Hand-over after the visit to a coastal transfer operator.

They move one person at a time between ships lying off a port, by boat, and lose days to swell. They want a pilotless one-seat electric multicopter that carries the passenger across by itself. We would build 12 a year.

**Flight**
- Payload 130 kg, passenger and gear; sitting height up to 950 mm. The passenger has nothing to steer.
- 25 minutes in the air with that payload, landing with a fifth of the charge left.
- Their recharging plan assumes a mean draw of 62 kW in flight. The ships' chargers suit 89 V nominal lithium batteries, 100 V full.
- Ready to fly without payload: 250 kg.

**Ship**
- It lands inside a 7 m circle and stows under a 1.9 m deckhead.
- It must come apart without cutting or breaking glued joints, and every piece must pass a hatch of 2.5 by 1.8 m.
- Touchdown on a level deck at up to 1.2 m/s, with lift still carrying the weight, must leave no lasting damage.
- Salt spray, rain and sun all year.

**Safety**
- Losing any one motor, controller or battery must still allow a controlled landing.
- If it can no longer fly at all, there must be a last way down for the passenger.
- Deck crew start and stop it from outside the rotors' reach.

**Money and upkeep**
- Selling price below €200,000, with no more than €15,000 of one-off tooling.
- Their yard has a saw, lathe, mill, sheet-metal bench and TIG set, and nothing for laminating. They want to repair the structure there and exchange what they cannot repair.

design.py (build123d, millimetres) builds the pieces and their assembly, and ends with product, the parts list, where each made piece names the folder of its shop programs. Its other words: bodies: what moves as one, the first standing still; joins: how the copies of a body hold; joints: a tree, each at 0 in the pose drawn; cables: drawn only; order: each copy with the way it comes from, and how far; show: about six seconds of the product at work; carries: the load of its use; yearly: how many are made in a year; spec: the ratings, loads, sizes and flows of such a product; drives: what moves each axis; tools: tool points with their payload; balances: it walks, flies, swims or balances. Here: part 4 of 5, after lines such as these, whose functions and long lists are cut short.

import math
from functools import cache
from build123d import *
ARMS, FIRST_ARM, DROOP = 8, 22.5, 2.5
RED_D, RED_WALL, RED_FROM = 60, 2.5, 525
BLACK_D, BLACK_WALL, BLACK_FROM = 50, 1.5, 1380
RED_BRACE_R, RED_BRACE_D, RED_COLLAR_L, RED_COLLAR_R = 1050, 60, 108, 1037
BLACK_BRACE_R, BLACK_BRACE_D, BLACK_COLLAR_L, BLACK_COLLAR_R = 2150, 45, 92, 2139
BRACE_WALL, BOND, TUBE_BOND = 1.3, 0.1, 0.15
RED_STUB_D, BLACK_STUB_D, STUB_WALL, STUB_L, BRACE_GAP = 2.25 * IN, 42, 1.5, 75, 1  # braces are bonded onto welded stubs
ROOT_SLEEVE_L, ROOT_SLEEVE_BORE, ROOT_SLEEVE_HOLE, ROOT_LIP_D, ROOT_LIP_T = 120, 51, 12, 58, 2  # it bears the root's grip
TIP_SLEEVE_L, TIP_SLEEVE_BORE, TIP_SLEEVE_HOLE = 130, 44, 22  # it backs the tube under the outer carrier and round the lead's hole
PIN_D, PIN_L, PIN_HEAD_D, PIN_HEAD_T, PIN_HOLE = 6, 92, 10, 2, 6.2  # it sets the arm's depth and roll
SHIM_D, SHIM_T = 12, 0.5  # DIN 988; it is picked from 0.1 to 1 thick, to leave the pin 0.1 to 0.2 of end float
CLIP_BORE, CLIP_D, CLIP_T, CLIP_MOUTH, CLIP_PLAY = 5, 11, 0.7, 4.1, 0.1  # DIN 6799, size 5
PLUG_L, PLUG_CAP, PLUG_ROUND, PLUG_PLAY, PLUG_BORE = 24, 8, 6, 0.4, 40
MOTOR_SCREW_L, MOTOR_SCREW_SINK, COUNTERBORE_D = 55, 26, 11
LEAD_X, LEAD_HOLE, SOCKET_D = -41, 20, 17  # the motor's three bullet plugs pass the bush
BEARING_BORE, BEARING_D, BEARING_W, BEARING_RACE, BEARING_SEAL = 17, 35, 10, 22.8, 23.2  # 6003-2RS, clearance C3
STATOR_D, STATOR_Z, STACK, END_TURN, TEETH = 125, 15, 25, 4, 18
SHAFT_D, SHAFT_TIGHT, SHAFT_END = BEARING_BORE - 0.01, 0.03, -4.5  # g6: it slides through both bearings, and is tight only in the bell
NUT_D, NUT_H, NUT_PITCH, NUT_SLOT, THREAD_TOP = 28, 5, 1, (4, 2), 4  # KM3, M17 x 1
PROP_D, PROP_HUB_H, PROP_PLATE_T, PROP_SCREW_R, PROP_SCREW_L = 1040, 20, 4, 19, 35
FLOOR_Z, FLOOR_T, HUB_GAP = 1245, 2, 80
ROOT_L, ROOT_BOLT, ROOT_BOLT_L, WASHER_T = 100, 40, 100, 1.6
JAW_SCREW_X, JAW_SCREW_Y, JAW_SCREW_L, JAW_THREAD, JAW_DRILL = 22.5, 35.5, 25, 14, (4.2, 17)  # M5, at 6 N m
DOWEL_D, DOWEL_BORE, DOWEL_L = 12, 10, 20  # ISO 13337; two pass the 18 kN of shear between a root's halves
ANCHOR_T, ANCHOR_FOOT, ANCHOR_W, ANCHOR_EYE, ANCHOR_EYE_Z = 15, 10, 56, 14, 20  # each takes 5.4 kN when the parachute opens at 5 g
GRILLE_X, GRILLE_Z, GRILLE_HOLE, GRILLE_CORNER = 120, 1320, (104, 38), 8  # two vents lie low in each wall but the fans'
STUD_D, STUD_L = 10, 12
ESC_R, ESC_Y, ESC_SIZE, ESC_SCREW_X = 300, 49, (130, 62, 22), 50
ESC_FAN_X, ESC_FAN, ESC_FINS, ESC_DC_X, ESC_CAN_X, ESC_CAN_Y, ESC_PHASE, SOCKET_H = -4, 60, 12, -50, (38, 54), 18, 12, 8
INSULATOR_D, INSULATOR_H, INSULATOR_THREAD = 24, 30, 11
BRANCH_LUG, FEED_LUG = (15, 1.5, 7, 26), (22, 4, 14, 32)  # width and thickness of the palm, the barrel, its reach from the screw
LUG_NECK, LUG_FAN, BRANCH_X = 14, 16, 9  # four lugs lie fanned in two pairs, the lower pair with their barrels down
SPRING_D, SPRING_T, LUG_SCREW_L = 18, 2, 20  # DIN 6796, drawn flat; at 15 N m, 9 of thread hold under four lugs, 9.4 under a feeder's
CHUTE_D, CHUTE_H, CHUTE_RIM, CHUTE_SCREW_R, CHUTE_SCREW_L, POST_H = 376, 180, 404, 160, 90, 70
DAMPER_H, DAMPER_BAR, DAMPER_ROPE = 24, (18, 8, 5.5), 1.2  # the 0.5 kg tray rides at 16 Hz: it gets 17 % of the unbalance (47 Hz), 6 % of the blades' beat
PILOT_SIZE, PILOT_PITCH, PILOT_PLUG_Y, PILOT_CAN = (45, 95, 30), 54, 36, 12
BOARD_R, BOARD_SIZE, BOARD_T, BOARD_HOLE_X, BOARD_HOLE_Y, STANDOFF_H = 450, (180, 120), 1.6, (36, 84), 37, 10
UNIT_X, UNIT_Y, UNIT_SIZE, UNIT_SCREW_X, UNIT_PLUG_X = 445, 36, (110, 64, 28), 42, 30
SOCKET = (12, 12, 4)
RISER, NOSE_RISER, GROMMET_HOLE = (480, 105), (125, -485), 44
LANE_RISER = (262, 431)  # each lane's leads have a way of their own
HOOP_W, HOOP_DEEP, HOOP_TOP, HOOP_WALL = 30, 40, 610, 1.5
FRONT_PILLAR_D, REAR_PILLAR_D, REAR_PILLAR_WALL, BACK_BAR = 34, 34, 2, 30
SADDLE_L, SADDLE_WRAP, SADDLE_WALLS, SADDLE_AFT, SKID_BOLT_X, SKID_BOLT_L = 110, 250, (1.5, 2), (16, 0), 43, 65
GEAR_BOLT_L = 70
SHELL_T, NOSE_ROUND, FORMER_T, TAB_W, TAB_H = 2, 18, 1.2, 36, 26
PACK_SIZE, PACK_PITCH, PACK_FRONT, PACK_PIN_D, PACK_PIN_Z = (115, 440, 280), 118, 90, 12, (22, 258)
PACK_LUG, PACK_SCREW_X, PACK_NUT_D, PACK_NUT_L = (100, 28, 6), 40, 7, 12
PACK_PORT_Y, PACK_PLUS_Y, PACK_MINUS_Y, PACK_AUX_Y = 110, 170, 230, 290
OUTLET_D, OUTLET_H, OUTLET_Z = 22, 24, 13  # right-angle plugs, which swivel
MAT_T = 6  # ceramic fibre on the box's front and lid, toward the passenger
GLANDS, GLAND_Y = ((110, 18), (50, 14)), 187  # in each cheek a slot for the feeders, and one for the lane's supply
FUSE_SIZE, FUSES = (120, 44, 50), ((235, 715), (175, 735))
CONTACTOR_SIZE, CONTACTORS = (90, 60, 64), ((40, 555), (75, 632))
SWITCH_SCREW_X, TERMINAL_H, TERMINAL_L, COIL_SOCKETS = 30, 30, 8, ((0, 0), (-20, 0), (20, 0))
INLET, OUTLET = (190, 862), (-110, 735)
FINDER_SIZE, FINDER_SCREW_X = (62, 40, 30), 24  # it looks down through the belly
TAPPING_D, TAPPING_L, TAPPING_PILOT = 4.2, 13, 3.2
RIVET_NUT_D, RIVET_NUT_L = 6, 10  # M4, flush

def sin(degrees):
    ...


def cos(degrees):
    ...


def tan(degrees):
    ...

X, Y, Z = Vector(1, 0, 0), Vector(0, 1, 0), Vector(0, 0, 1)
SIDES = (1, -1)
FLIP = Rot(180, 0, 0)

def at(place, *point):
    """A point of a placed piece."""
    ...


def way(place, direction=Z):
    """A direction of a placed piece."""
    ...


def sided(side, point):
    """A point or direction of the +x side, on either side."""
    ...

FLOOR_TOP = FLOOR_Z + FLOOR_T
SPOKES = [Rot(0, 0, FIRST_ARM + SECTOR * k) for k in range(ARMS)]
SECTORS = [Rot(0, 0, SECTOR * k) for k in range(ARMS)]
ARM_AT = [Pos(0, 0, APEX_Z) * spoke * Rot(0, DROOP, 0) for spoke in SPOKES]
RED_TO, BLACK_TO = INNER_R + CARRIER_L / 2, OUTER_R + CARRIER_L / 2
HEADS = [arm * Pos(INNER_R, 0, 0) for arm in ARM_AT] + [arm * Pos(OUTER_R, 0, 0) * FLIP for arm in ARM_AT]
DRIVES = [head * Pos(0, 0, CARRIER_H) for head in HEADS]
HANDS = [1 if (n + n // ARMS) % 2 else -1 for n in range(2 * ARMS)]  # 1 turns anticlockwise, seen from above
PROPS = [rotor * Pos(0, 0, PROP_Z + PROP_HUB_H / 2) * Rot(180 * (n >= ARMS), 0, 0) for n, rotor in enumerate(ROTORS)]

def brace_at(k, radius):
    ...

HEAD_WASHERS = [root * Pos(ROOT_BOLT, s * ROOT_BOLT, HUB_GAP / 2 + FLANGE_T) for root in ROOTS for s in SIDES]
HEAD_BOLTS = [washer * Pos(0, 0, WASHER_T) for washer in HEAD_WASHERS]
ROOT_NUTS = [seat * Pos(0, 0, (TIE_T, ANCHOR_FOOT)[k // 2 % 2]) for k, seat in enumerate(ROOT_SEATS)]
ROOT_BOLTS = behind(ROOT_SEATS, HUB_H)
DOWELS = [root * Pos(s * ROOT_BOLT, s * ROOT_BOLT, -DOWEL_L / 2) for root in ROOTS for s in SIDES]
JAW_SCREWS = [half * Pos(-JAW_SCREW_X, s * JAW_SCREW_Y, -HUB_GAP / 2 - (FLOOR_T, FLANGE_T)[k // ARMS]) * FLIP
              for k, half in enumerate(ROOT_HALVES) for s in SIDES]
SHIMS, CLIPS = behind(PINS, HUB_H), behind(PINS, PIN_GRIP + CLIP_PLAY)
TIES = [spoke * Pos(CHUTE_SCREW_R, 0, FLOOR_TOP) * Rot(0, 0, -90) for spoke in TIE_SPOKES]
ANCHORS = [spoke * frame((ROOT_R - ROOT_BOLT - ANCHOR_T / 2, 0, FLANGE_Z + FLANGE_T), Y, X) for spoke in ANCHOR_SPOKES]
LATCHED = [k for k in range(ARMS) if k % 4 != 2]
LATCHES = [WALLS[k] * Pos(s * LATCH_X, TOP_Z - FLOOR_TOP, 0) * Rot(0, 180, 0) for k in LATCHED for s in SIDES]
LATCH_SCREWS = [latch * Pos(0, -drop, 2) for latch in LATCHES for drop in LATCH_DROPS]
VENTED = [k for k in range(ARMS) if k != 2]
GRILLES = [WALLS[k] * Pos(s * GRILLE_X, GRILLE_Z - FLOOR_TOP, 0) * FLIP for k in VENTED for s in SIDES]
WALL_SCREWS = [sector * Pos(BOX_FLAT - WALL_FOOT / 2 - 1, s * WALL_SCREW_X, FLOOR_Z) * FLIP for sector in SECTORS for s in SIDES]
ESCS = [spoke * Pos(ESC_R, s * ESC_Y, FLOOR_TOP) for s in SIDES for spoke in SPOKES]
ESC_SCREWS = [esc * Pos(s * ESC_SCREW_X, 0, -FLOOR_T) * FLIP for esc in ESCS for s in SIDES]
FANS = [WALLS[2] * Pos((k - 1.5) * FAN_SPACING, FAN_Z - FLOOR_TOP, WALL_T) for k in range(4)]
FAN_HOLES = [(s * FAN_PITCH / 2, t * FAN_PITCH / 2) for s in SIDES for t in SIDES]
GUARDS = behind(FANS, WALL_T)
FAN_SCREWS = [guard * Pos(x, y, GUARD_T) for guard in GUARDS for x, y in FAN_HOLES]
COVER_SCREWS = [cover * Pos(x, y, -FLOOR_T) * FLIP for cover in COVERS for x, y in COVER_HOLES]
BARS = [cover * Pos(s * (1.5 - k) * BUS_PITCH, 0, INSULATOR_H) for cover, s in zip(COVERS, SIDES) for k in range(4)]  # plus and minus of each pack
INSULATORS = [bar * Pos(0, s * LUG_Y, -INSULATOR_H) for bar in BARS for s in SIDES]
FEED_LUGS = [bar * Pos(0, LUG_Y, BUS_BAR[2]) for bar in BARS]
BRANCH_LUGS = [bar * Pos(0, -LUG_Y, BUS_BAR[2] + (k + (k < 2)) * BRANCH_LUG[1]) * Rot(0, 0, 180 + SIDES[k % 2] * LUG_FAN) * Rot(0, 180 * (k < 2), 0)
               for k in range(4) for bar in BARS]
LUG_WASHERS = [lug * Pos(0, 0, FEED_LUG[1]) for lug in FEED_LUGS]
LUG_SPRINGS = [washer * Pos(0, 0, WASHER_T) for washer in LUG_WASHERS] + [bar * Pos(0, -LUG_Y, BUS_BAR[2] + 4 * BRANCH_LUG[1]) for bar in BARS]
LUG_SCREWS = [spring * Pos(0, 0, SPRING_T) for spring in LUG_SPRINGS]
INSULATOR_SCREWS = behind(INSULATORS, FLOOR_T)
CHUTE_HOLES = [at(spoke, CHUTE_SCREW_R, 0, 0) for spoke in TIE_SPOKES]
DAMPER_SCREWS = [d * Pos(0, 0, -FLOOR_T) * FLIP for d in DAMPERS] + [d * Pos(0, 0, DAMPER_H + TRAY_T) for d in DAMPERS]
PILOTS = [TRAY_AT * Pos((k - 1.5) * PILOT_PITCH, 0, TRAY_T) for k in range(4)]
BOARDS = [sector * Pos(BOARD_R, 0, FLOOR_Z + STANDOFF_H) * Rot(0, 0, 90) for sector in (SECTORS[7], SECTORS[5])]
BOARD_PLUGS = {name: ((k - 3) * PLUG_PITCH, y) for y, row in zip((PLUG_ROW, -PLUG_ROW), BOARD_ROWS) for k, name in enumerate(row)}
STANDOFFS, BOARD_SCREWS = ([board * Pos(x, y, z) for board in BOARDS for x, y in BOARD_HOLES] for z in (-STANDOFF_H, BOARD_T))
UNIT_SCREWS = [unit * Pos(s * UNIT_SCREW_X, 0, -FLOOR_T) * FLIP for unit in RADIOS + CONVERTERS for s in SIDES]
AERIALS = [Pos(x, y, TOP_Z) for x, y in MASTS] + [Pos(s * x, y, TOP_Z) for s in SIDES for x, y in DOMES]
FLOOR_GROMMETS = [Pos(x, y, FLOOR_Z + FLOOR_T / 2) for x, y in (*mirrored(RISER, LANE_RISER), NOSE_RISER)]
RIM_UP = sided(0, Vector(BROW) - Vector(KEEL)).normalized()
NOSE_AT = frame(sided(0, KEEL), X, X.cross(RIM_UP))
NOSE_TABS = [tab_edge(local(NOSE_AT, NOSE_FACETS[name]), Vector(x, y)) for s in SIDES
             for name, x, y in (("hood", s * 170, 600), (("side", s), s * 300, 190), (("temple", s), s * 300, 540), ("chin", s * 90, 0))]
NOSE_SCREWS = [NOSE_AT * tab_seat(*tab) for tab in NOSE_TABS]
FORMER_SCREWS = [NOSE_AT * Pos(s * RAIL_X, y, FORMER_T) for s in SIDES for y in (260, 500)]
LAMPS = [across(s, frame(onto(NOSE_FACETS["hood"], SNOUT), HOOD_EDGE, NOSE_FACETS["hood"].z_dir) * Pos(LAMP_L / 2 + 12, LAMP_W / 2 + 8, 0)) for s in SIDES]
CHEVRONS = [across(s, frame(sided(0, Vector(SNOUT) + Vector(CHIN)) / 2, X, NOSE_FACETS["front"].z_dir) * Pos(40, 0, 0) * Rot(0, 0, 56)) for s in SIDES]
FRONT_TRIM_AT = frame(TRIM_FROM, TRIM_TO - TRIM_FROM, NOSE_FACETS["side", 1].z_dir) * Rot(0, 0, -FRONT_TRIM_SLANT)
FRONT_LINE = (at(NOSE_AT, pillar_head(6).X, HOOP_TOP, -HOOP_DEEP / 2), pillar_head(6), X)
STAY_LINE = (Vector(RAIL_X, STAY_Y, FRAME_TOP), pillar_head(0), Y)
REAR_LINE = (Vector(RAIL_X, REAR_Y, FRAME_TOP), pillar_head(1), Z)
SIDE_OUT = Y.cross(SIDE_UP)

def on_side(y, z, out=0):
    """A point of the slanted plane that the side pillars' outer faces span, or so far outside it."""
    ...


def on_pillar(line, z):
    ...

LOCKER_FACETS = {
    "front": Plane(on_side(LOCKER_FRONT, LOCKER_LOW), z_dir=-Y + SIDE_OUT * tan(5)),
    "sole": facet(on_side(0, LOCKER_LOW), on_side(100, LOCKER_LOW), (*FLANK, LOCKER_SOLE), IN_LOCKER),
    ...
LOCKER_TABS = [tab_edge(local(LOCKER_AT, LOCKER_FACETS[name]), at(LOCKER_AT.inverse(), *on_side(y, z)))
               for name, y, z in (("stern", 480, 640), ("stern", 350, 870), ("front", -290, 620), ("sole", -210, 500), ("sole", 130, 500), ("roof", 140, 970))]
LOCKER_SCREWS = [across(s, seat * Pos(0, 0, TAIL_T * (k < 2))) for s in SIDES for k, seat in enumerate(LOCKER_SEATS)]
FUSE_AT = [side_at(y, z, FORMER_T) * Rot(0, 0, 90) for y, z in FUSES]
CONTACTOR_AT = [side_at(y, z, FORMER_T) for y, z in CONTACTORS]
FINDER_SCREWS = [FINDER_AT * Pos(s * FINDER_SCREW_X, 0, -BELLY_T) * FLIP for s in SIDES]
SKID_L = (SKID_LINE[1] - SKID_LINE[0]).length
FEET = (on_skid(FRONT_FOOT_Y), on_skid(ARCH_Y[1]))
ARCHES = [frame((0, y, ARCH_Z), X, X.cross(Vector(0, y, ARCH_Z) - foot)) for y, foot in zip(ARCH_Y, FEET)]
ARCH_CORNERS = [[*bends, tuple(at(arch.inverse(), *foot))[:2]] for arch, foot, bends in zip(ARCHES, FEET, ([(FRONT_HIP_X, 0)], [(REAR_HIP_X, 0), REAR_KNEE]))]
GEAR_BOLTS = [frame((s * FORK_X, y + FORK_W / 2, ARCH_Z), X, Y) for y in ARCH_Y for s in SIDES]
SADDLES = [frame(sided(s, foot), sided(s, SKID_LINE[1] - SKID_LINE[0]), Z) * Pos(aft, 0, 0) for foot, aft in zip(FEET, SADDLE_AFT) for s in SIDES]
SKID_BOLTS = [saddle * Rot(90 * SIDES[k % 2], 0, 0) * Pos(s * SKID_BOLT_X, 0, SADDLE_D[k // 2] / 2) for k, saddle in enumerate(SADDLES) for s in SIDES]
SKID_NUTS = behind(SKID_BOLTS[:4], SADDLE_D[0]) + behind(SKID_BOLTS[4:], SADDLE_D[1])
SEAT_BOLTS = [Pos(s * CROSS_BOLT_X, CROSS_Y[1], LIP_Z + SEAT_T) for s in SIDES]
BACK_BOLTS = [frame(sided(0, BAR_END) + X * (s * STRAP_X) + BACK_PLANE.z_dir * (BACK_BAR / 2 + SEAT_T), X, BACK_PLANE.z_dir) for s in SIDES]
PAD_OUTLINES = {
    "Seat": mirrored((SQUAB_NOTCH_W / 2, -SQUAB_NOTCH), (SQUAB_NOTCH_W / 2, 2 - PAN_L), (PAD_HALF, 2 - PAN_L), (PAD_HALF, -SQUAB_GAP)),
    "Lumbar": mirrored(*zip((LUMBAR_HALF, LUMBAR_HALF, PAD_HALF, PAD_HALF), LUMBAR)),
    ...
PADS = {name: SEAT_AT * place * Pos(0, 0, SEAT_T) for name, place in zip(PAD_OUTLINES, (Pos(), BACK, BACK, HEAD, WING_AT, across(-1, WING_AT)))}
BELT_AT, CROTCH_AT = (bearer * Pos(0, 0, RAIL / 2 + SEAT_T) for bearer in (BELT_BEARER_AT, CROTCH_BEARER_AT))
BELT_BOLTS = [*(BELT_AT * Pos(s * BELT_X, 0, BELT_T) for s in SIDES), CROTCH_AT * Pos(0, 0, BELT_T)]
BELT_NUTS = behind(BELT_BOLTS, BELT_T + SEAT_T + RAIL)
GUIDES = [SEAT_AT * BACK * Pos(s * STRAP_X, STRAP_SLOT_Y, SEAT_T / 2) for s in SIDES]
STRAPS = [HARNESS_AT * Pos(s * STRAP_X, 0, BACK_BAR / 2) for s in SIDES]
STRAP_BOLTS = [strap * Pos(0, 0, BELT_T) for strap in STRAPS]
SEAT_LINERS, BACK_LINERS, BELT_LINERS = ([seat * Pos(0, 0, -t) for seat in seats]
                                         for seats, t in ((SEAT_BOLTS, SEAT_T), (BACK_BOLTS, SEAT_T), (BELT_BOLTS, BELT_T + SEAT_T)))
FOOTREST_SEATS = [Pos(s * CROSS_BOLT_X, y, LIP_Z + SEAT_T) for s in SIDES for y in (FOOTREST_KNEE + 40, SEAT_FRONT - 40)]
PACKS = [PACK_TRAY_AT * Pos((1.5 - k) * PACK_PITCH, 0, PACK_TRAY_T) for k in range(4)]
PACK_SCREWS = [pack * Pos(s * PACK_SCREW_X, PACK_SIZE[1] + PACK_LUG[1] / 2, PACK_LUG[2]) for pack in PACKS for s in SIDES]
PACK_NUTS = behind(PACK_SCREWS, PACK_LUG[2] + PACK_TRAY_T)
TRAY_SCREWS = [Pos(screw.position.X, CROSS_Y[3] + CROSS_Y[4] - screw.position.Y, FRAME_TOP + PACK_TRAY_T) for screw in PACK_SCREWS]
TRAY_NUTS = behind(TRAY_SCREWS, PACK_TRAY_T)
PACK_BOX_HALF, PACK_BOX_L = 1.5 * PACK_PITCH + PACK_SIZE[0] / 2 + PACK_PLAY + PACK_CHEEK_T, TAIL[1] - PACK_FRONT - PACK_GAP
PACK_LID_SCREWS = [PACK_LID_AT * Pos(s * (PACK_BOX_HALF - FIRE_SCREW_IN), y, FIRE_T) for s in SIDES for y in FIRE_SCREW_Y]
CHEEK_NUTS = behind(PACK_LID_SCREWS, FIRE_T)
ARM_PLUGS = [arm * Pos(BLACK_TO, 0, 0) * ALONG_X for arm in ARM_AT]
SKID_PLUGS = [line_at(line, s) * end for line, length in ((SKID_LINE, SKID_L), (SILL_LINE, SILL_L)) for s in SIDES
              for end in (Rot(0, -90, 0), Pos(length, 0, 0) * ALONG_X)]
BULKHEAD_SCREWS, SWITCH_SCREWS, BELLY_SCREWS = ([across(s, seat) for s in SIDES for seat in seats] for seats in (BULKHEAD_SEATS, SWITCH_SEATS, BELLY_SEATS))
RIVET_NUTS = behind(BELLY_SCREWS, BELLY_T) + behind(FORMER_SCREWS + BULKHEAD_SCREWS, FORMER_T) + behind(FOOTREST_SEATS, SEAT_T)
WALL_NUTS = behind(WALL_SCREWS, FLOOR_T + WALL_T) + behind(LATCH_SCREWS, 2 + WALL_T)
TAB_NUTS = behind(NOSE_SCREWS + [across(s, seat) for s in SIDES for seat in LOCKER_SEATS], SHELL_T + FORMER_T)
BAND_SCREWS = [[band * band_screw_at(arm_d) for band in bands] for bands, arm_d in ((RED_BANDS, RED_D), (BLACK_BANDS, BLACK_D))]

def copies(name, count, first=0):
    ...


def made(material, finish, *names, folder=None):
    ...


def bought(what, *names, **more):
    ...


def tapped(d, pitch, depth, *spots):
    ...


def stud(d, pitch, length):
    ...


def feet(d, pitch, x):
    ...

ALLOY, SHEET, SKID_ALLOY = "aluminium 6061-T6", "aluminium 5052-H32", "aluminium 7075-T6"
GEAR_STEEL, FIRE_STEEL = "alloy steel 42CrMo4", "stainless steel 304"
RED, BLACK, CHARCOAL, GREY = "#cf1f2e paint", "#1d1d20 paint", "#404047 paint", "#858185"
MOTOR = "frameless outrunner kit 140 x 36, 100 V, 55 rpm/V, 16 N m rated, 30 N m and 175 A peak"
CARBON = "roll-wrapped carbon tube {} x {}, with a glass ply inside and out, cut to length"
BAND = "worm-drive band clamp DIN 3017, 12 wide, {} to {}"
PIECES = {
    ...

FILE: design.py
    **made(ALLOY, BLACK, "Outer stub", "Outer carrier", "Motor base", "Bell", "Arm root", "Hub floor", "Hub girder", "Hub ring", "Avionics tray"),
    **made(ALLOY, CHARCOAL, "Rail", "Seat bearer", "Cross member", "Gear bearer", "Pack bearer", "Side runner", "Middle runner", "Gear fork", "Hoop post",
           "Hoop bar", "Front pillar", "Side pillar", "Left stay", "Right stay", "Rear pillar", "Back bar", "Harness bar", "Sill", "Pillar head",
           "Seat hanger", "Pan bearer", "Belt bearer", "Belt liner", "Seat liner", "Back liner"),
    **made(ALLOY, "aluminium", "Arm sleeve", "Root sleeve", "Tip sleeve", "Lead bush", "Bearing spacer", "Propeller plate", "Parachute post", "Bridle anchor",
           "Root jaw"),
    **made(SHEET, CHARCOAL, "Footrest", "Belly", "Rear belly", "Nose former", "Left bulkhead", "Right bulkhead", "Tail",
           "Side wall", "End wall", "Fan wall", "Lid"),
    **made(FIRE_STEEL, "stainless steel", "Pack lid", "Pack tray", "Pack wall", "Left pack cheek", "Right pack cheek"),
    **bought(f"ceramic fibre mat {MAT_T} thick in silicone-coated glass cloth, cut to size", "Pack wall mat", material="fabric", finish=GREY + " fabric",
             grams=210),
    **bought(f"ceramic fibre mat {MAT_T} thick in silicone-coated glass cloth, cut to size", "Pack lid mat", material="fabric", finish=GREY + " fabric",
             grams=240),
    **made(SHEET, "aluminium", "Parachute stay"),
    **made(SHEET, RED, "Inner collar"),
    **made(SHEET, BLACK, "Seat shell", "Outer collar"),
    **made("ABS", CHARCOAL, "Nose", "Left locker", "Right locker", "Parachute hatch"),
    **made("PETG", RED, "Left nose trim", "Right nose trim", "Left locker trim", "Right locker trim", "Left leg fairing", "Right leg fairing"),
    **made("PETG", BLACK, "Leg gusset"),
    **made("ABS", "black plastic", "Arm plug", "Skid plug"),
    **made("ABS V0", "#e07820 plastic", "Bus cover"),
    **made("foam", "grey foam", *(f"{name} pad" for name in PAD_OUTLINES)),
    **made("fabric", GREY + " fabric", *(f"{name} cover" for name in PAD_OUTLINES if name not in ("Seat", "Lumbar"))),
    **made("fabric", "#dcdde2 fabric", "Seat cover", "Lumbar cover"),
    "Rotor shaft": {"folder": "rotor_shaft", "material": "stainless steel 316", "finish": "stainless steel",
                    "threads": [{"male": True, "d": BEARING_BORE, "pitch": NUT_PITCH, "from": [0, 0, THREAD_TOP], "to": [0, 0, SHAFT_END]}]},
    **made("copper", "tin", "Bus bar"),
    **made("FR4", "green", "Interlock board"),
    **bought(CARBON.format(RED_D, RED_WALL) + ", chamfered and drilled", "Inner arm", material="carbon fibre", finish=RED, grams=750),
    **bought(CARBON.format(BLACK_D, BLACK_WALL) + " and drilled", "Outer arm", material="carbon fibre", finish=BLACK, grams=450),
    **bought(CARBON.format(RED_BRACE_D, BRACE_WALL), "Inner brace", material="carbon fibre", finish=RED, grams=270),
    **bought(CARBON.format(BLACK_BRACE_D, BRACE_WALL), "Outer brace", material="carbon fibre", finish=BLACK, grams=435),
    **bought(BAND.format(50, 70), "Inner band clamp", material="stainless steel", finish=RED, flexible=True),
    **bought(BAND.format(50, 70), "Inner band screw", material="stainless steel", finish=RED),
    **bought(BAND.format(40, 60), "Outer band clamp", material="stainless steel", finish=BLACK, flexible=True),
    **bought(BAND.format(40, 60), "Outer band screw", material="stainless steel", finish=BLACK),
    **bought(MOTOR, "Stator", material="copper", finish="copper", grams=1050),
    **bought(MOTOR, "Magnet ring", material="steel", finish=BLACK, grams=560),
    **bought("BEARING 6003", "Bearing outer ring", "Bearing inner ring"),
    **bought("tab washer MB3, DIN 5406", "Lock washer", material="stainless steel", finish="stainless steel"),
    **bought("shaft nut KM3, M17 x 1, DIN 981", "Shaft nut", material="stainless steel", finish="stainless steel",
             threads=tapped(BEARING_BORE, NUT_PITCH, NUT_H, (0, 0, -NUT_H))),
    **bought("carbon propeller 41 x 15 inch, anticlockwise", "Anticlockwise propeller", material="carbon fibre", finish="#2a2a2e plastic", grams=290),
    **bought("carbon propeller 41 x 15 inch, clockwise", "Clockwise propeller", material="carbon fibre", finish="#2a2a2e plastic", grams=290),
    **bought("sensorless motor controller, potted, 100 V, 100 A rated, 180 A peak, with its own fan, input fuse and two isolated CAN ports",
             "Motor controller", material="aluminium", finish="aluminium", grams=520, threads=feet(4, 0.7, ESC_SCREW_X)),
    **bought("fan 92 x 38, 12 V 14 W, IP68, 180 m3/h at 100 Pa", "Box fan", material="PBT-GF30 V0", finish="black plastic", grams=190,
             threads=tapped(4, 0.7, 11, *((x, y, 0) for x, y in FAN_HOLES))),
    **bought("louvred filter guard for a 92 fan, IP54", "Fan guard", material="ABS V0", finish="black plastic"),
    **bought("vent grille with insect mesh, for a hole {} x {}".format(*GRILLE_HOLE), "Vent grille", material="ABS V0", finish="black plastic"),
    **bought("lithium battery pack 24S 89 V 74 Ah, 400 A rated, 750 A peak, cased, with protection board, thermistors, burst disc in a steel pipe, "
             "fused charging socket and a switched, fused 3 A outlet", "Battery pack", material="aluminium", finish="#22262e paint", grams=30000),
    **bought("fuse 450 A 150 V DC in a covered holder", "Pack fuse", material="PBT-GF30 V0", finish="black plastic", grams=220,
             threads=feet(5, 0.8, SWITCH_SCREW_X)),
    **bought("sealed contactor 500 A rated, 1000 A for 30 s, 150 V DC, with precharge, suppressed coil 12 V 2.4 W", "Contactor", material="PBT-GF30 V0",
             finish="grey plastic", grams=430, threads=feet(5, 0.8, SWITCH_SCREW_X)),
    **bought("busbar insulator 24 x 30, M8 both ends", "Bus insulator", material="bakelite", finish="red plastic", grams=25,
             threads=tapped(8, 1.25, INSULATOR_THREAD, (0, 0, 0), (0, 0, INSULATOR_H - INSULATOR_THREAD))),
    **bought("tube lug 50 mm2, M8", "Feeder lug", material="copper", finish="tin", grams=28),
    **bought("tube lug 10 mm2, M8", "Branch lug", material="copper", finish="tin", grams=5),
    **bought("autopilot with inertial and pressure sensors, two isolated CAN ports and three switched outputs, 12 V 3 W", "Autopilot",
             material="aluminium", finish="#e07820 paint", grams=90),
    **bought("isolated DC converter 100 V to 12 V 100 W, limited to 9 A", "Converter", material="aluminium", finish="aluminium", grams=240,
             threads=feet(4, 0.7, UNIT_SCREW_X)),
    **bought("data radio 12 V 4 W with a momentary changeover contact for remote arming and a switched output for remote stop", "Radio", material="aluminium",
             finish=BLACK, grams=150, threads=feet(4, 0.7, UNIT_SCREW_X)),
    **bought("laser range finder 12 V 1 W", "Range finder", material="aluminium", finish=BLACK, grams=80, threads=feet(4, 0.7, FINDER_SCREW_X)),
    **bought("ballistic parachute for 450 kg in its canister, with a steel bridle and a trigger on its own supply, which has two isolated inputs", "Parachute",
             material="aluminium", finish="#e07820 paint", grams=8400, threads=tapped(8, 1.25, 18, *CHUTE_HOLES)),
    **bought("satellite receiver and antenna on a spring-footed mast, M10 stud", "Satellite antenna", material="PA6", finish="black plastic", grams=110,
             threads=stud(STUD_D, 1.5, STUD_L)),
    **bought("mushroom radio antenna, M10 stud", "Radio antenna", material="PA6", finish="black plastic", grams=90, threads=stud(STUD_D, 1.5, STUD_L)),
    **bought("shrouded emergency stop button M22, latching, two poles, 12 V 3 A", "Stop button", material="PA6", finish="red plastic", grams=60,
             threads=stud(22, 1, 16)),
    **bought("key switch M22, two poles, 12 V 3 A", "Arming key switch", material="stainless steel", finish="stainless steel", grams=60,
             threads=stud(22, 1, 16)),
    **bought("guarded pull handle M22 for the parachute's trigger, with a safety pin", "Parachute handle", material="PA6", finish="light grey plastic",
             grams=70, threads=stud(22, 1, 16)),
    **bought("panel nut M22 x 1", "Panel nut", material="brass", finish="nickel", threads=tapped(22, 1, 4, (0, 0, 0))),
    **bought("LED light bar 12 V 2 W, 185 long, self-adhesive", "Nose lamp", material="PC", finish="white plastic", grams=40),
    **bought("LED light bar 12 V 1 W, 122 long, self-adhesive", "Chevron lamp", material="PC", finish="white plastic", grams=20),
    **bought("over-centre draw latch 115", "Lid latch", material="stainless steel", finish=BLACK, grams=45),
    **bought("compact wire-rope isolator 24 high, 1.3 N/mm, 8 of travel, M4 both ends", "Damper", material="aluminium", finish="aluminium",
             threads=tapped(4, 0.7, DAMPER_BAR[2], (0, 0, 0), (0, 0, DAMPER_H - DAMPER_BAR[2]))),
    **bought("rubber grommet for a 44 hole", "Floor grommet", "Bulkhead grommet", material="rubber EPDM", finish="black rubber"),
    **bought("fire-resistant grommet for a slot {} x {}".format(*GLANDS[1]), "Cheek grommet", material="silicone", finish="black rubber"),
    **bought("fire-resistant grommet for a slot {} x {}".format(*GLANDS[0]), "Feeder grommet", material="silicone", finish="black rubber"),
    **bought("belt guide for a slot 64 x 14", "Strap guide", material="rubber EPDM", finish="black rubber"),
    **bought("self-adhesive foam sealing tape 10 x 3", "Lid seal", material="foam", finish="black foam"),
    **bought("lap belt 48 wide with rotary buckle and end plates", "Lap belt", material="webbing", finish="black fabric", grams=450),
    **bought("crotch strap 48 wide with end plate", "Crotch strap", material="webbing", finish="black fabric", grams=70),
    **bought("shoulder strap 48 wide with end plate", "Shoulder strap", material="fabric", finish=GREY + " fabric", grams=120, flexible=True),
    **bought(f"grooved clevis pin {PIN_D} x {PIN_L}", "Arm pin", material="stainless steel", finish="stainless steel"),
    **bought(f"spring dowel bush ISO 13337 {DOWEL_D} x {DOWEL_L}", "Root dowel", material="stainless spring steel 301", finish="stainless steel"),
    **bought(f"shim ring DIN 988, {PIN_D} x {SHIM_D}, thickness to suit", "Pin shim", material="stainless steel", finish="stainless steel"),
    **bought(f"DIN6799 {CLIP_BORE}", "Pin clip"),
    # Screws are coated with black zinc flake; those that go into a tapped hole, clinch nut or rivet nut carry a locking patch
    **bought(f"ISO4762 M8x{GEAR_BOLT_L}", "Gear bolt"),
    **bought(f"ISO4762 M8x{ROOT_BOLT_L + ANCHOR_FOOT}", "Root bolt"),
    **bought(f"ISO4762 M8x{ROOT_BOLT_L}", "Pillar bolt"),
    **bought(f"ISO7380 M8x{CHUTE_SCREW_L}", "Parachute screw"),
    **bought("ISO7089 M8", "Pillar washer", "Lug washer"),
    **bought(f"ISO4762 M6x{MOTOR_SCREW_L}", "Motor screw"),
    **bought(f"ISO4762 M5x{PROP_SCREW_L}", "Propeller screw"),
    **bought(f"ISO4762 M5x{JAW_SCREW_L}", "Jaw screw"),
    **bought("ISO4762 M5x20", "Pack screw"),
    **bought("ISO7380 M8x70", "Seat bolt"),
    **bought("ISO7380 M8x55", "Belt bolt"),
    **bought("ISO7380 M8x45", "Back bolt"),
    **bought(f"ISO7380 M8x{LUG_SCREW_L}", "Lug screw"),
    **bought("conical spring washer DIN 6796, M8", "Lug spring washer", material="stainless spring steel 301", finish="stainless steel"),
    **bought("ISO7380 M8x10", "Insulator screw"),
    **bought(f"ISO7380 M6x{SKID_BOLT_L}", "Skid bolt"),
    **bought("ISO7380 M5x8", "Switchgear screw"),
    **bought("ISO7380 M5x12", "Tray screw"),
    **bought("ISO7380 M4x8", "Controller screw", "Unit screw", "Finder screw", "Nose screw", "Locker screw"),
    **bought("ISO7380 M4x6", "Damper screw", "Wall screw", "Latch screw", "Pack lid screw"),
    **bought("ISO7380 M3x6", "Board screw"),
    **bought("ISO7380 M4x12", "Footrest screw", "Belly screw", "Former screw", "Bulkhead screw", "Fan screw"),
    **bought(f"TAPPING {TAPPING_D}x{TAPPING_L}", "Cover screw"),
    **bought("ISO7040 M8", "Gear nut", "Seat nut", "Belt nut", "Back nut", "Root nut"),
    **bought(f"ISO4035 M{STUD_D}", "Antenna nut"),
    **bought("ISO7040 M6", "Skid nut"),
    **bought("CLINCH M4", "Wall nut", "Tab nut"),
    # Drawn without the bulb that forms behind the tube's wall
    **bought("blind rivet nut M4, flush, for a 6 hole", "Rivet nut", "Cheek nut", material="stainless steel", finish="stainless steel",
             threads=tapped(4, 0.7, RIVET_NUT_L, (0, 0, 0))),
    **bought("blind rivet nut M5, flush, for a 7 hole", "Pack nut", material="stainless steel", finish="stainless steel",
             threads=tapped(5, 0.8, PACK_NUT_L, (0, 0, 0))),
    **bought(f"STANDOFF M3x{STANDOFF_H}", "Standoff"),
}

# What turns
ROTOR_NAMES = [f"{ring} rotor {k + 1}" for ring in ("inner", "outer") for k in range(ARMS)]
PROP_NAMES = [f"{'Anticlockwise' if hand > 0 else 'Clockwise'} propeller-{HANDS[:n + 1].count(hand)}" for n, hand in enumerate(HANDS)]
BODIES = {"airframe": ["Hub floor-1"], **{
    name: [f"{piece}-{n + 1}" for piece in ("Bell", "Magnet ring", "Rotor shaft", "Bearing spacer", "Lock washer", "Shaft nut", "Propeller plate")]
    + [PROP_NAMES[n]] + copies("Bearing inner ring", 2, 2 * n) + copies("Propeller screw", 4, 4 * n) for n, name in enumerate(ROTOR_NAMES)}}
JOINTS = [{"name": name, "type": "hinge", "on": "airframe", "moves": name, "at": drive.position, "axis": way(prop) * hand}
          for name, drive, prop, hand in zip(ROTOR_NAMES, DRIVES, PROPS, HANDS)]
# Direct drive. Wired and with 130 kg aboard it weighs 435 kg: a rotor lifts 267 N at 2800 rpm and 13.5 N m. At 3800 rpm and 26 N m it lifts 510 N,
# 1.9 times its share, against a back-EMF of 69 V; packs that are down to their reserve give 78 V under that load
TOP_RPM, TOP_THRUST = 3800, 510
MOTORS = [{"joint": name, "by": [f"Stator-{n + 1}", f"Magnet ring-{n + 1}"], "rated": 16, "peak": 30, "speed": TOP_RPM * 6, "brake": False}
          for n, name in enumerate(ROTOR_NAMES)]


def joined(how, firsts, seconds):
    """Pairs two lists of copies; the shorter one is shared out evenly."""
    firsts, seconds = ([names] if isinstance(names, str) else names for names in (firsts, seconds))
    count = max(len(firsts), len(seconds))
    return [[firsts[k * len(firsts) // count], seconds[k * len(seconds) // count], how] for k in range(count)]


def paired(name, k):
    """The copies on the two arms that brace k joins."""
    return [f"{name}-{(k - 1) % ARMS + 1}", f"{name}-{k + 1}"]


RAILS, STAYS, CHEEKS = copies("Rail", 2), ["Left stay-1", "Right stay-1"], ["Left pack cheek-1", "Right pack cheek-1"]
WALL_NAMES = [f"Side wall-{LATCHED.index(k) + 1}" if k in LATCHED else ("Fan wall-1", "End wall-1")[k // 4] for k in range(ARMS)]
BEARERS = ["Cross member-1", "Seat bearer-1", "Gear bearer-1", *copies("Pack bearer", 2)]
HUNG_BEARERS = ["Belt bearer-1", "Pan bearer-1"]
RUNNER_NAMES = [*copies("Side runner", 2), "Middle runner-1"]
PILLARS = ["Left stay-1", "Rear pillar-1", "Rear pillar-2", "Right stay-1", "Side pillar-2", "Front pillar-2", "Front pillar-1", "Side pillar-1"]
FAIRINGS = copies("Left leg fairing", 2) + copies("Right leg fairing", 2)
CARRIERS = copies("Inner carrier", 2 * ARMS) + copies("Outer carrier", 2 * ARMS)
BRACES = [f"{('Inner', 'Outer')[k % 2]} brace-{k // 2 + 1}" for k in range(ARMS)]
STUBS = [copies(("Inner stub", "Outer stub")[k % 2], 2, k - k % 2) for k in range(ARMS)]
COLLARS = [paired(("Inner collar", "Outer collar")[k % 2], k) for k in range(ARMS)]
JOINS = [
    # TIG welds, made in jigs. The frame is then aged whole, 8 h at 175 C, and painted; its routes list only the paint
    *joined("weld", copies("Front saddle", 2) + copies("Rear saddle", 2), ["Front arch-1", "Rear arch-1"]),
    *(join for rail in RAILS for join in joined("weld", BEARERS, rail)),
    *(join for pair in (STAYS, *(copies(name, 2) for name in ("Hoop post", "Side pillar", "Rear pillar", "Sill"))) for join in joined("weld", pair, RAILS)),
    *joined("weld", copies("Hoop post", 2) + copies("Front pillar", 2), "Hoop bar-1"),
    *joined("weld", STAYS + copies("Back liner", 2), "Back bar-1"),
    *joined("weld", copies("Rear pillar", 2) + copies("Back liner", 2, 2), "Harness bar-1"),
    *(join for runner in RUNNER_NAMES for join in joined("weld", BEARERS[:2], runner)),
    *joined("weld", copies("Gear fork", 4), [BEARERS[0], BEARERS[2]]),
    *joined("weld", copies("Seat liner", 2), BEARERS[1]),
    *(join for hanger, rail in zip(copies("Seat hanger", 2), RAILS) for join in joined("weld", [rail, *HUNG_BEARERS], hanger)),
    *joined("weld", copies("Belt liner", 3), HUNG_BEARERS),
    *joined("weld", copies("Pillar head", ARMS), PILLARS),
    *joined("weld", "Pack tray-1", ["Pack wall-1", *CHEEKS]),
    *joined("weld", "Pack wall-1", CHEEKS),
    *joined("weld", WALL_NAMES, WALL_NAMES[1:] + WALL_NAMES[:1]),
    *(join for k in range(ARMS) for join in joined("weld", STUBS[k], COLLARS[k])),
    # Epoxy in hub and arms, retaining compound in the motors
    *(join for plate in ("Hub floor-1", "Hub ring-1") for join in joined("glue", copies("Hub girder", ARMS), plate)),
    *joined("glue", copies("Arm root", 2 * ARMS), ["Hub floor-1", "Hub ring-1"]),
    *joined("glue", copies("Root sleeve", ARMS), copies("Inner arm", ARMS)),
    *joined("glue", copies("Tip sleeve", ARMS), copies("Outer arm", ARMS)),
    *joined("glue", CARRIERS, copies("Inner arm", ARMS) + copies("Outer arm", ARMS)),
    *(join for arm in ("Inner arm", "Outer arm") for join in joined("glue", copies("Arm sleeve", 2 * ARMS), copies(arm, ARMS))),
    *(join for k in range(ARMS) for join in joined("glue", STUBS[k], BRACES[k])),
    *joined("glue", copies("Stator", 2 * ARMS), copies("Motor base", 2 * ARMS)),
    *joined("glue", copies("Magnet ring", 2 * ARMS), copies("Bell", 2 * ARMS)),
    *joined("glue", copies("Lead bush", 2 * ARMS), CARRIERS[::2]),
    # Elastic adhesive and foam tape on trims, lamps, grilles, seal, autopilots and plugs; the pads lie on self-adhesive hook-and-loop tape, and peel off
    *joined("glue", copies("Leg gusset", 2), "Front arch-1"),
    *joined("glue", FAIRINGS, "Rear arch-1"),
    *joined("glue", ["Left nose trim-1", "Right nose trim-1", *copies("Nose lamp", 2), *copies("Chevron lamp", 2)], "Nose-1"),
    *([f"{side} locker trim-1", f"{side} locker-1", "glue"] for side in ("Left", "Right")),
    *(join for name in PAD_OUTLINES for join in joined("glue", f"{name} pad-1", ["Seat shell-1", f"{name} cover-1"])),
    *joined("glue", copies("Autopilot", 4), "Avionics tray-1"),
    *joined("glue", copies("Vent grille", len(GRILLES)), [WALL_NAMES[k] for k in VENTED]),
    ["Lid seal-1", "Lid-1", "glue"],
    ["Pack wall mat-1", "Pack wall-1", "glue"],
    ["Pack lid mat-1", "Pack lid-1", "glue"],
    ["Parachute hatch-1", "Lid-1", "glue"],  # a thin bead, which canopy and bridle peel off
    *joined("glue", copies("Arm plug", ARMS), copies("Tip sleeve", ARMS)),
    *joined("glue", copies("Skid plug", len(SKID_PLUGS)), copies("Skid", 2) + copies("Sill", 2)),
    *(join for ring in ("Inner", "Outer") for held in ("collar", "arm")
      for join in joined("clamp", copies(f"{ring} band clamp", 2 * ARMS), copies(f"{ring} {held}", ARMS))),
    *joined("press", copies("Root dowel", len(DOWELS)), copies("Arm root", ARMS)),
    *joined("press", copies("Bearing outer ring", 4 * ARMS), copies("Motor base", 2 * ARMS)),
    *joined("press", copies("Rotor shaft", 2 * ARMS), copies("Bell", 2 * ARMS)),
    *joined("press", copies("Standoff", len(STANDOFFS)), "Hub floor-1"),
    *joined("press", copies("Wall nut", len(WALL_SCREWS)), WALL_NAMES),
    *joined("press", copies("Wall nut", len(LATCH_SCREWS), len(WALL_SCREWS)), copies("Side wall", len(LATCHED))),
    *joined("press", copies("Tab nut", len(NOSE_TABS)), "Nose former-1"),
    *joined("crimp", copies("Cheek nut", len(CHEEK_NUTS)), CHEEKS),
    *joined("press", copies("Tab nut", 2 * len(LOCKER_TABS), len(NOSE_TABS)), ["Left bulkhead-1", "Right bulkhead-1"]),
    *joined("crimp", copies("Rivet nut", len(BELLY_SCREWS)), RAILS),
    *joined("crimp", copies("Rivet nut", len(RIVET_NUTS) - len(BELLY_SCREWS), len(BELLY_SCREWS)),
            [*copies("Hoop post", 2), "Side pillar-1", STAYS[0], "Side pillar-2", STAYS[1], *RUNNER_NAMES[:2]]),
    *joined("crimp", copies("Pack nut", len(PACK_NUTS + TRAY_NUTS)), copies("Pack bearer", 2)),
    *joined("snap", copies("Pin clip", ARMS), copies("Arm pin", ARMS)),
]


# The order of assembly
def put(names, source=Z, travel=60):
    return {"put": [names] if isinstance(names, str) else names, "from": Vector(source).normalized(), "travel": travel}


def driven(name, seats, travel=20, first=0):
    """Fasteners, each along its own axis; those that lie parallel go in one step."""
    steps = {}
    for copy, seat in zip(copies(name, len(seats), first), seats):
        steps.setdefault(tuple(round(v, 4) for v in way(seat)), put([], way(seat), travel))["put"].append(copy)
    return list(steps.values())


def group(name, steps, source=Z, travel=60):
    return [{"group": name, "steps": steps}, put("@" + name, source, travel)]


def from_cabin(name, *moves):
    """A long screw that is brought in between the pillars and goes up through the hub floor."""
    return {"put": [name], "path": [-Z * (ROOT_BOLT_L + 25), *moves]}


def arm_steps(k):
    """An arm is bonded on the bench, and slides through the slack jaws of its root until the pin drops through."""
    out, one = way(ARM_AT[k], X), lambda name: f"{name}-{k + 1}"
    arm = [put(one("Outer arm")), put(f"Arm sleeve-{2 * k + 2}", -out, 240), put(f"Arm sleeve-{2 * k + 1}", -out), put(one("Inner arm"), -out, 240),
           put(one("Root sleeve"), -out, ROOT_SLEEVE_L + 10), put(one("Tip sleeve"), out, TIP_SLEEVE_L + 10)]
    return [*group(f"arm {k + 1}", arm, out, ROOT_L + 10), put(one("Arm pin"), Z, PIN_L + 5)]


def brace_steps(k):
    """A brace with its two half collars goes in from outside, until it meets both arms; the band clamps are wrapped round and screwed tight."""
    place, ring = brace_at(k, RED_BRACE_R), ("Inner", "Outer")[k % 2]
    tees = [step for end, out in enumerate((-way(place, X), way(place, X)))
            for step in group(f"tee {2 * k + end + 1}", [put(STUBS[k][end]), put(COLLARS[k][end], out)], out, STUB_L)]
    bands = [name for arm in ((k - 1) % ARMS, k) for name in copies(f"{ring} band clamp", 2, 2 * arm)]
    screws = [step for arm in ((k - 1) % ARMS, k) for step in driven(f"{ring} band screw", BAND_SCREWS[k % 2][2 * arm:2 * arm + 2], 25, 2 * arm)]
    return [*group(f"brace {k + 1}", [put(BRACES[k]), *tees], way(place), 120), {"put": bands, "in_place": "opened"}, *screws]


def drive_steps(n):
    up, one = way(DRIVES[n]), lambda name: f"{name}-{n + 1}"
    lower, upper = ([f"Bearing {ring} ring-{2 * n + k}" for ring in ("outer", "inner")] for k in (1, 2))
    rotor = group(f"rotor {n + 1}", [put(one("Bell")), put(one("Rotor shaft"), up, 70), put(one("Magnet ring"), -up, 60)], up, 70)
    drive = [put(one("Motor base")), put(lower, -up, 20), put(one("Bearing spacer"), up, 40), put(upper, up, 20), put(one("Stator"), up, 50), *rotor,
             put(one("Lock washer"), -up, 12), put(one("Shaft nut"), -up, 10)]
    return [put(CARRIERS[2 * n], up, 40), put(one("Lead bush"), up, 20), *group(f"drive {n + 1}", drive, up, 20), put(CARRIERS[2 * n + 1], -up, 40),
            put(copies("Motor screw", 4, 4 * n), -up, 90)]


def propeller_steps(n):
    up = way(DRIVES[n])
    return [put(PROP_NAMES[n], up, 30), put(f"Propeller plate-{n + 1}", up, 20), put(copies("Propeller screw", 4, 4 * n), up, 45)]


def locker_steps(k, side):
    out = sided(SIDES[k], SIDE_OUT)
    first = len(NOSE_TABS) + k * len(LOCKER_TABS)
    bulkhead = [put(f"{side} bulkhead-1"), *driven("Tab nut", TAB_NUTS[first:first + len(LOCKER_TABS)], 5, first),
                put(copies("Bulkhead grommet", 2, 2 * k), out, 15), put(copies("Pack fuse", 2, 2 * k) + copies("Contactor", 2, 2 * k), out),
                put(copies("Switchgear screw", 8, 8 * k), -out, 15)]
    trim = put(f"{side} locker trim-1", sided(SIDES[k], LOCKER_FACETS["cheek"].z_dir))
    return [*group(f"{side} switchgear", bulkhead, out), put(copies("Bulkhead screw", 4, 4 * k), out, 20), put(f"{side} locker-1", out, 120), trim,
            *driven("Locker screw", LOCKER_SCREWS[6 * k + 2:6 * k + 6], first=6 * k + 2)]


def pad_steps(name):
    return [put(f"{name} pad-1", way(PADS[name]), 30), put(f"{name} cover-1", way(PADS[name]), 70)]


def arch_steps(k, end):
    """An arch with a saddle welded to each foot."""
    feet_at = [sided(s, FEET[k] - at(ARCHES[k], *ARCH_CORNERS[k][-2], 0)) for s in SIDES]
    return [put(f"{end} arch-1"), *(put(name, out) for name, out in zip(copies(f"{end} saddle", 2), feet_at))]


GUSSET_WAY = way(ARCHES[0], (-0.5, -0.87, 0))
ORDER = [
    *group("rear legs", arch_steps(1, "Rear")), *group("front legs", arch_steps(0, "Front")),
    *(put(f"Skid-{k + 1}", way(SADDLES[k], X), SKID_L) for k in (0, 1)), *driven("Skid bolt", SKID_BOLTS, 70), *driven("Skid nut", SKID_NUTS),
    *driven("Skid plug", SKID_PLUGS[:4], 30),
    put("Leg gusset-1", GUSSET_WAY), put("Leg gusset-2", sided(-1, GUSSET_WAY)),
    *(put(name, way(ARCHES[1]) * SIDES[k % 2]) for k, name in enumerate(FAIRINGS)),
    *group("pod frame", [
        put("Rail-1"), put("Seat hanger-1", -Z), put(BEARERS + HUNG_BEARERS, -X), put("Rail-2", -X), put("Seat hanger-2", -X),
        put(copies("Gear fork", 4), -Z), put(RUNNER_NAMES), put(copies("Seat liner", 2)), *driven("Belt liner", BELT_LINERS, 50),
        put("Sill-1", X), put("Sill-2", -X), put(copies("Hoop post", 2)), put("Hoop bar-1", RIM_UP),
        put(copies("Side pillar", 2)), put(STAYS), put("Back bar-1"), put("Rear pillar-1"), put("Harness bar-1", -X), put("Rear pillar-2", Z - X),
        *driven("Back liner", BACK_LINERS + STRAPS, 40),
        put(copies("Front pillar", 2), RIM_UP), put(copies("Pillar head", ARMS)),
        *driven("Rivet nut", [nut * FLIP for nut in RIVET_NUTS], 15), put(copies("Pack nut", len(PACK_NUTS + TRAY_NUTS)), Z, 15)]),
    *driven("Gear bolt", GEAR_BOLTS, 80), put(copies("Gear nut", 4), -Y, 15),
    *(put(f"Skid plug-{k + 1}", way(SKID_PLUGS[k]), PLUG_L + 3) for k in range(4, len(SKID_PLUGS))),
    *group("pack box", [put("Pack tray-1"), put("Pack wall-1"), put(CHEEKS, Y), *driven("Cheek nut", [nut * FLIP for nut in CHEEK_NUTS], 15),
                        put("Pack wall mat-1", Z - Y)], Y, 540),
    *driven("Tray screw", TRAY_SCREWS),
    put("Footrest-1", Z, 30), *driven("Footrest screw", FOOTREST_SEATS),
    {"put": ["Seat shell-1"], "path": [[0, 0, 600], [0, 340, 0], [0, 0, 300]]},
    *driven("Seat bolt", SEAT_BOLTS, 80), put(copies("Seat nut", 2), -Z, 20),
    *driven("Back bolt", BACK_BOLTS, 50), put(copies("Back nut", 2), -way(BACK_BOLTS[0]), 15), *driven("Strap guide", GUIDES, 10),
    *(step for name in ("Lumbar", "Back", "Left wing", "Right wing", "Head") for step in pad_steps(name)),
    put("Lap belt-1", way(BELT_AT), 100), *driven("Belt bolt", BELT_BOLTS[:2], 65), *pad_steps("Seat"),
    put("Crotch strap-1", way(CROTCH_AT), 70), *driven("Belt bolt", BELT_BOLTS[2:], 65, 2), *driven("Belt nut", BELT_NUTS),
    {"put": copies("Shoulder strap", 2), "in_place": "threaded"}, *driven("Back bolt", STRAP_BOLTS, 50, 2), put(copies("Back nut", 2, 2), -Z, 15),
    *group("belly", [put("Belly-1"), put("Range finder-1"), *driven("Finder screw", FINDER_SCREWS)], -Z, 100), put("Rear belly-1", -Z, 100),
    *driven("Belly screw", BELLY_SCREWS),
    *group("hub floor", [
        put("Hub floor-1"), put(copies("Standoff", len(STANDOFFS)), -Z, 15), put(copies("Hub girder", ARMS)),
        put(copies("Floor grommet", len(FLOOR_GROMMETS)), Z, 15), put(copies("Interlock board", 2)), *driven("Board screw", BOARD_SCREWS),
        put(copies("Damper", 4)), put("Avionics tray-1"), *driven("Damper screw", DAMPER_SCREWS), put(copies("Autopilot", 4)),
        put(copies("Radio", 2) + copies("Converter", 2)), *driven("Unit screw", UNIT_SCREWS),
        put(copies("Motor controller", 2 * ARMS)), *driven("Controller screw", ESC_SCREWS),
        put(copies("Bus insulator", len(INSULATORS))), *driven("Insulator screw", INSULATOR_SCREWS), put(copies("Bus bar", len(BARS))),
        put(copies("Feeder lug", len(BARS))), *(put(copies("Branch lug", len(BARS), k * len(BARS))) for k in range(4)),
        *driven("Lug washer", LUG_WASHERS), *driven("Lug spring washer", LUG_SPRINGS), *driven("Lug screw", LUG_SCREWS, 30),
        put(copies("Bus cover", 2)), *driven("Cover screw", COVER_SCREWS),
        put(copies("Arm root", ARMS)), put(copies("Root dowel", len(DOWELS)), Z, 20), put(copies("Root jaw", 2 * ARMS), Z, HUB_GAP),
        # The jaws' screws are only started here; they are drawn tight once the arms are pinned and the roots bolted
        *driven("Jaw screw", JAW_SCREWS[:2 * ARMS], 30), put(copies("Arm root", ARMS, ARMS)), put("Hub ring-1"),
        *driven("Jaw screw", JAW_SCREWS[2 * ARMS:], 30, 2 * ARMS)]),
    *(step for k in range(ARMS) for step in arm_steps(k)),
    put(copies("Parachute stay", len(TIES))), put(copies("Bridle anchor", len(ANCHORS))),
    *(from_cabin(f"Root bolt-{k + 1}", way(SPOKES[k // 2], Y) * 120 * SIDES[k % 2], way(SPOKES[k // 2], X) * 400) for k in range(len(ROOT_BOLTS))),
    *driven("Root nut", ROOT_NUTS, 30), *driven("Pillar washer", HEAD_WASHERS), *driven("Pillar bolt", HEAD_BOLTS, 110),

    *(put(name, -Z, 45) for name in copies("Pin shim", ARMS)), *(put(name, -way(clip, X), CLIP_D) for name, clip in zip(copies("Pin clip", ARMS), CLIPS)),
    *(step for k in range(ARMS) for step in brace_steps(k)),
    # The motors' leads are drawn through while the arms' tips are still open
    *(step for n in range(2 * ARMS) for step in drive_steps(n)), *driven("Arm plug", ARM_PLUGS, 30),
    put(copies("Parachute post", 4)), put("Parachute-1"), *(from_cabin(name, X * 900) for name in copies("Parachute screw", 4)),
    put("Parachute handle-1", -Z), put("Panel nut-3"),
    *group("box wall", [*(put(name, way(sector, X)) for name, sector in zip(WALL_NAMES, SECTORS)), *driven("Wall nut", WALL_NUTS, 5),
                        *driven("Box fan", FANS), *driven("Fan guard", GUARDS), *driven("Fan screw", FAN_SCREWS), *driven("Vent grille", GRILLES)], Z, 280),
    *(put(name, -Z, 45) for name in copies("Wall screw", len(WALL_SCREWS))),
    *group("lid", [put("Lid-1"), put("Lid seal-1", -Z), put("Parachute hatch-1"), put(copies("Satellite antenna", 2) + copies("Radio antenna", 4)),
                   put(copies("Antenna nut", len(AERIALS)), -Z, 20)]),
    *driven("Lid latch", LATCHES), *driven("Latch screw", LATCH_SCREWS),
    *(put([f"Feeder grommet-{k + 1}", f"Cheek grommet-{k + 1}"], X * s, 15) for k, s in enumerate(SIDES)),
    put(copies("Battery pack", 4), Y, 540), *driven("Pack screw", PACK_SCREWS), *group("pack lid", [put("Pack lid-1"), put("Pack lid mat-1")], Y, 520),
    *driven("Pack lid screw", PACK_LID_SCREWS),
    *locker_steps(0, "Left"), *locker_steps(1, "Right"),
    *group("tail", [put("Tail-1"), put(["Stop button-1", "Arming key switch-1"], Y), put(copies("Panel nut", 2), -Y)], Y, 300),
    *(step for first in (0, 6) for step in driven("Locker screw", LOCKER_SCREWS[first:first + 2], first=first)),
    *group("nose former", [put("Nose former-1"), *driven("Tab nut", TAB_NUTS[:len(NOSE_TABS)], 5)], way(NOSE_AT), 260),
    *driven("Former screw", FORMER_SCREWS), put("Nose-1", way(NOSE_AT), 300), *driven("Nose screw", NOSE_SCREWS),
    *driven("Nose lamp", LAMPS), *driven("Chevron lamp", CHEVRONS), put("Left nose trim-1", way(FRONT_TRIM_AT), 30),
    put("Right nose trim-1", sided(-1, way(FRONT_TRIM_AT)), 30),
    *(step for n in range(2 * ARMS) for step in propeller_steps(n)),
]


# The wiring. Leads have crimped, bolted lugs at bus bars, fuses and contactors and latched, keyed plugs elsewhere, and are tied to the frame;
# plugs, ties and the lugs of fuses and contactors are left off
PHASE_D, FEED_D, BRANCH_D, SIGNAL_D, BRIDLE_D = 13, 13, 6, 4, 6  # 3 x 8 AWG, 50 mm2 and 8 AWG, all in silicone; multicore; 21 kN wire rope
SLEEVED_D = 6  # two cores in a fire sleeve of glass braid and silicone
BRANCH_Z, LOOM_Z, RISER_FEED, RISER_LOOM = FLOOR_TOP + 90, FLOOR_TOP + 100, 6.8, (2.2, 16.5)


def lead(d, colour, *corners):
    """A cable through the corners, bent to three diameters at each."""
    corners = [Vector(corner) for corner in corners]
    ways = [(b - a).normalized() for a, b in zip(corners, corners[1:])]
    through = [(corners[0], ways[0])]
    for corner, before, after in zip(corners[1:], ways, ways[1:]):
        reach = max(3 * d * tan(before.get_angle(after) / 2), d / 2)
        through += [(corner - before * reach, before), (corner + after * reach, after)]
    return {"d": d, "finish": f"{colour} rubber", "through": [["airframe", point, direction] for point, direction in through + [(corners[-1], ways[-1])]]}


def phase_lead(n):
    """From the controller's socket past the arm's pin, and up through the bush to the stator's socket."""
    arm, head, end, aside = ARM_AT[n % ARMS], HEADS[n], ESC_SIZE[0] / 2 + SOCKET_H, 13 * SIDES[n // ARMS]
    corners = [at(ESCS[n], end, 0, ESC_PHASE), at(ESCS[n], end + 16, 0, ESC_PHASE), at(arm, RED_FROM - 75, aside, -10)]
    if n < ARMS:
        corners += [at(arm, BLACK_FROM - 150, aside, -10), at(arm, BLACK_FROM - 30, 0, -16.4)]
    else:
        corners += [at(arm, RED_TO + 100, aside, -10), at(head, -300, 0, -15.4)]
    return lead(PHASE_D, "black", *corners, at(head, LEAD_X, 0, (-16.4, -15.4)[n // ARMS]), at(DRIVES[n], LEAD_X, 0, STATOR_Z - END_TURN - SOCKET_H))


def branch_leads(p, pole):
    """One pole of a pack's four controllers: two inner rotors across the hub, and the two outer ones square to them, which turn the other way."""
    colour, leads = ("red", "black")[pole], []
    for k, n in enumerate((p, p + 4, ARMS + p + 2, ARMS + (p + 6) % ARMS)):
        z = BRANCH_Z + (BRANCH_D + 0.2) * (15 - 4 * ((2 * p + pole) % 4) - k)
        lug = [at(BRANCH_LUGS[k * len(BARS) + 2 * p + pole], 0, y, BRANCH_LUG[2] / 2) for y in (BRANCH_LUG[3], BRANCH_X / sin(LUG_FAN))]
        foot, plug = lug[1] - Y * (30 - (BRANCH_D + 0.2) * (k // 2)), at(ESCS[n], ESC_DC_X, 7 * SIDES[pole], ESC_SIZE[2] + SOCKET_H)
        top, over = Vector(foot.X, foot.Y, z), Vector(plug.X, plug.Y, z)
        leads.append(lead(BRANCH_D, colour, *lug, foot, top, *round_chute(top, over, 212 + 10 * (p // 2), z), over, plug))
    return leads


def can_line(line):
    """A CAN line runs from plug to plug through all autopilots and controllers and is terminated at both ends; the two go opposite ways round the hub."""
    pilots = [[at(pilot, s * PILOT_CAN, SIDES[line] * PILOT_CAN, PILOT_SIZE[2] - SOCKET[2]) for s in SIDES] for pilot in PILOTS[::-1]]
    controllers = [[at(ESCS[ring + (k + 2) % ARMS], ESC_CAN_X[line], -s * ESC_CAN_Y, ESC_SIZE[2] + SOCKET_H) for s in SIDES]
                   for k in range(ARMS) for ring in (ARMS, 0)]
    nodes = controllers + pilots if line else pilots + controllers
    hops = [(a, b, max(a.Z, b.Z) + 28) for (_, a), (b, _) in zip(nodes, nodes[1:])]
    return [lead(SIGNAL_D, "grey", a, (a.X, a.Y, z), (b.X, b.Y, z), b) for a, b, z in hops]


def climb(dx, dy):
    """Up the front of the +x stay and through the hub floor, so far off the middle of the bundle."""
    return [on_pillar(STAY_LINE, 1000) + Vector(dx, dy - 48), Vector(RISER[0] + dx, RISER[1] + dy, 1180)]


def round_chute(start, end, radius, z):
    """Corners on the shorter way round the parachute."""
    first = math.degrees(math.atan2(start.Y, start.X))
    turn = (math.degrees(math.atan2(end.Y, end.X)) - first + 180) % 360 - 180
    steps = math.ceil(abs(turn) / 40)
    return [Vector(radius * cos(first + turn * k / steps), radius * sin(first + turn * k / steps), z) for k in range(1, steps)]


def loom(plug, z, *corners, colour="grey", d=SIGNAL_D):
    """A loom that comes up at the last corner and goes round the parachute, at height z, to its plug."""
    last, over = Vector(corners[-1].X, corners[-1].Y, z), Vector(plug.X, plug.Y, z)
    return lead(d, colour, *corners, last, *round_chute(last, over, 300, z), over, plug)


def board_plug(lane, name):
    return at(BOARDS[lane], *BOARD_PLUGS[name], BOARD_T)


def to_board(lane, name, *corners, **look):
    return loom(board_plug(lane, name), LOOM_Z + 4.5 * (2 * list(BOARD_PLUGS).index(name) + lane), *corners, **look)


def in_socket(unit, size, spot):
    return at(unit, *spot, size[2] - SOCKET[2])


def from_pack(row, plug_y, y):
    """From a plug of the outer or inner pack on the +x side, level through the cheek at y."""
    spots = ((0, plug_y), (42, y), (PACK_BOX_HALF + 40 - PACKS[row].position.X, y))
    plug, turn, out = (at(PACKS[row], *spot, PACK_SIZE[2] + OUTLET_Z) for spot in spots)
    return [plug + (turn - plug).normalized() * (OUTLET_D / 2), *[turn] * (y != plug_y), out]


def pack_leads(p):
    """A pack's plus runs through its fuse and contactor to a bus bar, its minus straight to the next bar; a loom from each board holds the coil."""
    s, row = SIDES[p // 2], p % 2
    fuse, contactor, step = FUSE_AT[row], CONTACTOR_AT[row], SIDES[row]
    plus, minus = (from_pack(row, y, y + aside * row) for y, aside in ((PACK_PLUS_Y, 23), (PACK_MINUS_Y, -23)))
    port = from_pack(row, PACK_PORT_Y, PACK_PORT_Y + 30 + 6 * row)
    high, fuse_end, contactor_end = TERMINAL_H + FORMER_T, FUSE_SIZE[0] / 2 + TERMINAL_L, CONTACTOR_SIZE[0] / 2 + TERMINAL_L
    inlet, outlet = (INLET[0] + RISER_FEED * step, INLET[1]), (OUTLET[0] - RISER_FEED * step, OUTLET[1])

    def to_bar(pole):
        k = 2 * row + pole
        dx, dy = RISER_FEED * step, -RISER_FEED * SIDES[pole]
        before, lug = (at(FEED_LUGS[k], 0, FEED_LUG[3] + out, FEED_LUG[2] / 2) for out in (20, 0))
        return [*climb(dx, dy), Vector(RISER[0] + dx, RISER[1] + dy, lug.Z + 16 * (dy > 0)), before, lug]

    runs = [
        (FEED_D, *plus, on_side(*inlet, -90 - 16 * row), on_side(*inlet, high + 8), at(fuse, fuse_end + 16, 0, TERMINAL_H), at(fuse, fuse_end, 0, TERMINAL_H)),
        (FEED_D, at(fuse, -fuse_end, 0, TERMINAL_H), on_side(FUSES[row][0], CONTACTORS[row][1], high), at(contactor, contactor_end, 0, TERMINAL_H)),
        (FEED_D, at(contactor, -contactor_end, 0, TERMINAL_H), on_side(outlet[0], CONTACTORS[row][1], high), on_side(*outlet, high + 8),
         on_side(*outlet, -56 - 14 * row), *to_bar(0)),
        (FEED_D, *minus, on_side(230 - 20 * row, 900, -75 - 16 * row), on_side(70, 918, -56 - 16 * row), *to_bar(1)),
        (SIGNAL_D, *port, on_side(inlet[0], inlet[1] + 11, -120), on_side(inlet[0], inlet[1] + 11, 66),
         at(contactor, *COIL_SOCKETS[0], 90), in_socket(contactor, CONTACTOR_SIZE, COIL_SOCKETS[0])),
    ]
    coils = [[in_socket(contactor, CONTACTOR_SIZE, spot), at(contactor, *spot, 90),
              *(on_side(OUTLET[0] - 3 * step, OUTLET[1] + 11 * t, out) for out in (70, -30)), *climb(RISER_LOOM[0] * step, -RISER_LOOM[1] * t)]
             for spot, t in zip(COIL_SOCKETS[1:], SIDES)]
    return [*(lead(d, "black", *(sided(s, corner) for corner in corners)) for d, *corners in runs),
            *(to_board(lane, f"pack {p + 1}", *(sided(s, corner) for corner in coil), colour="black") for lane, coil in enumerate(coils))]


def from_nose(dx):
    """From the nose up the +x front pillar into the box."""
    beside = Vector(dx - FRONT_PILLAR_D / 2 - 12, 0, 0)
    return [at(NOSE_AT, 215 + dx, HOOP_TOP - 70, -HOOP_DEEP - 20), *(on_pillar(FRONT_LINE, z) + beside for z in (1010, 1200)),
            Vector(NOSE_RISER[0] + dx, NOSE_RISER[1], FLOOR_Z - 22)]


def up_pillar(lane, k, *corners):
    """One of a lane's two sleeves: from corners of the +x side up the front of the lane's own rear pillar, and through its own grommet."""
    aside, ahead = X * (SIDES[k] * (SLEEVED_D / 2 + 0.2)), Y * ((REAR_PILLAR_D + SLEEVED_D) / 2 + 1)
    route = [*(on_pillar(REAR_LINE, z) - ahead for z in (930, 1150)), Vector(*LANE_RISER, FLOOR_Z - 24)]
    return [sided(SIDES[lane], corner) for corner in (*corners, *(spot + aside for spot in route))]
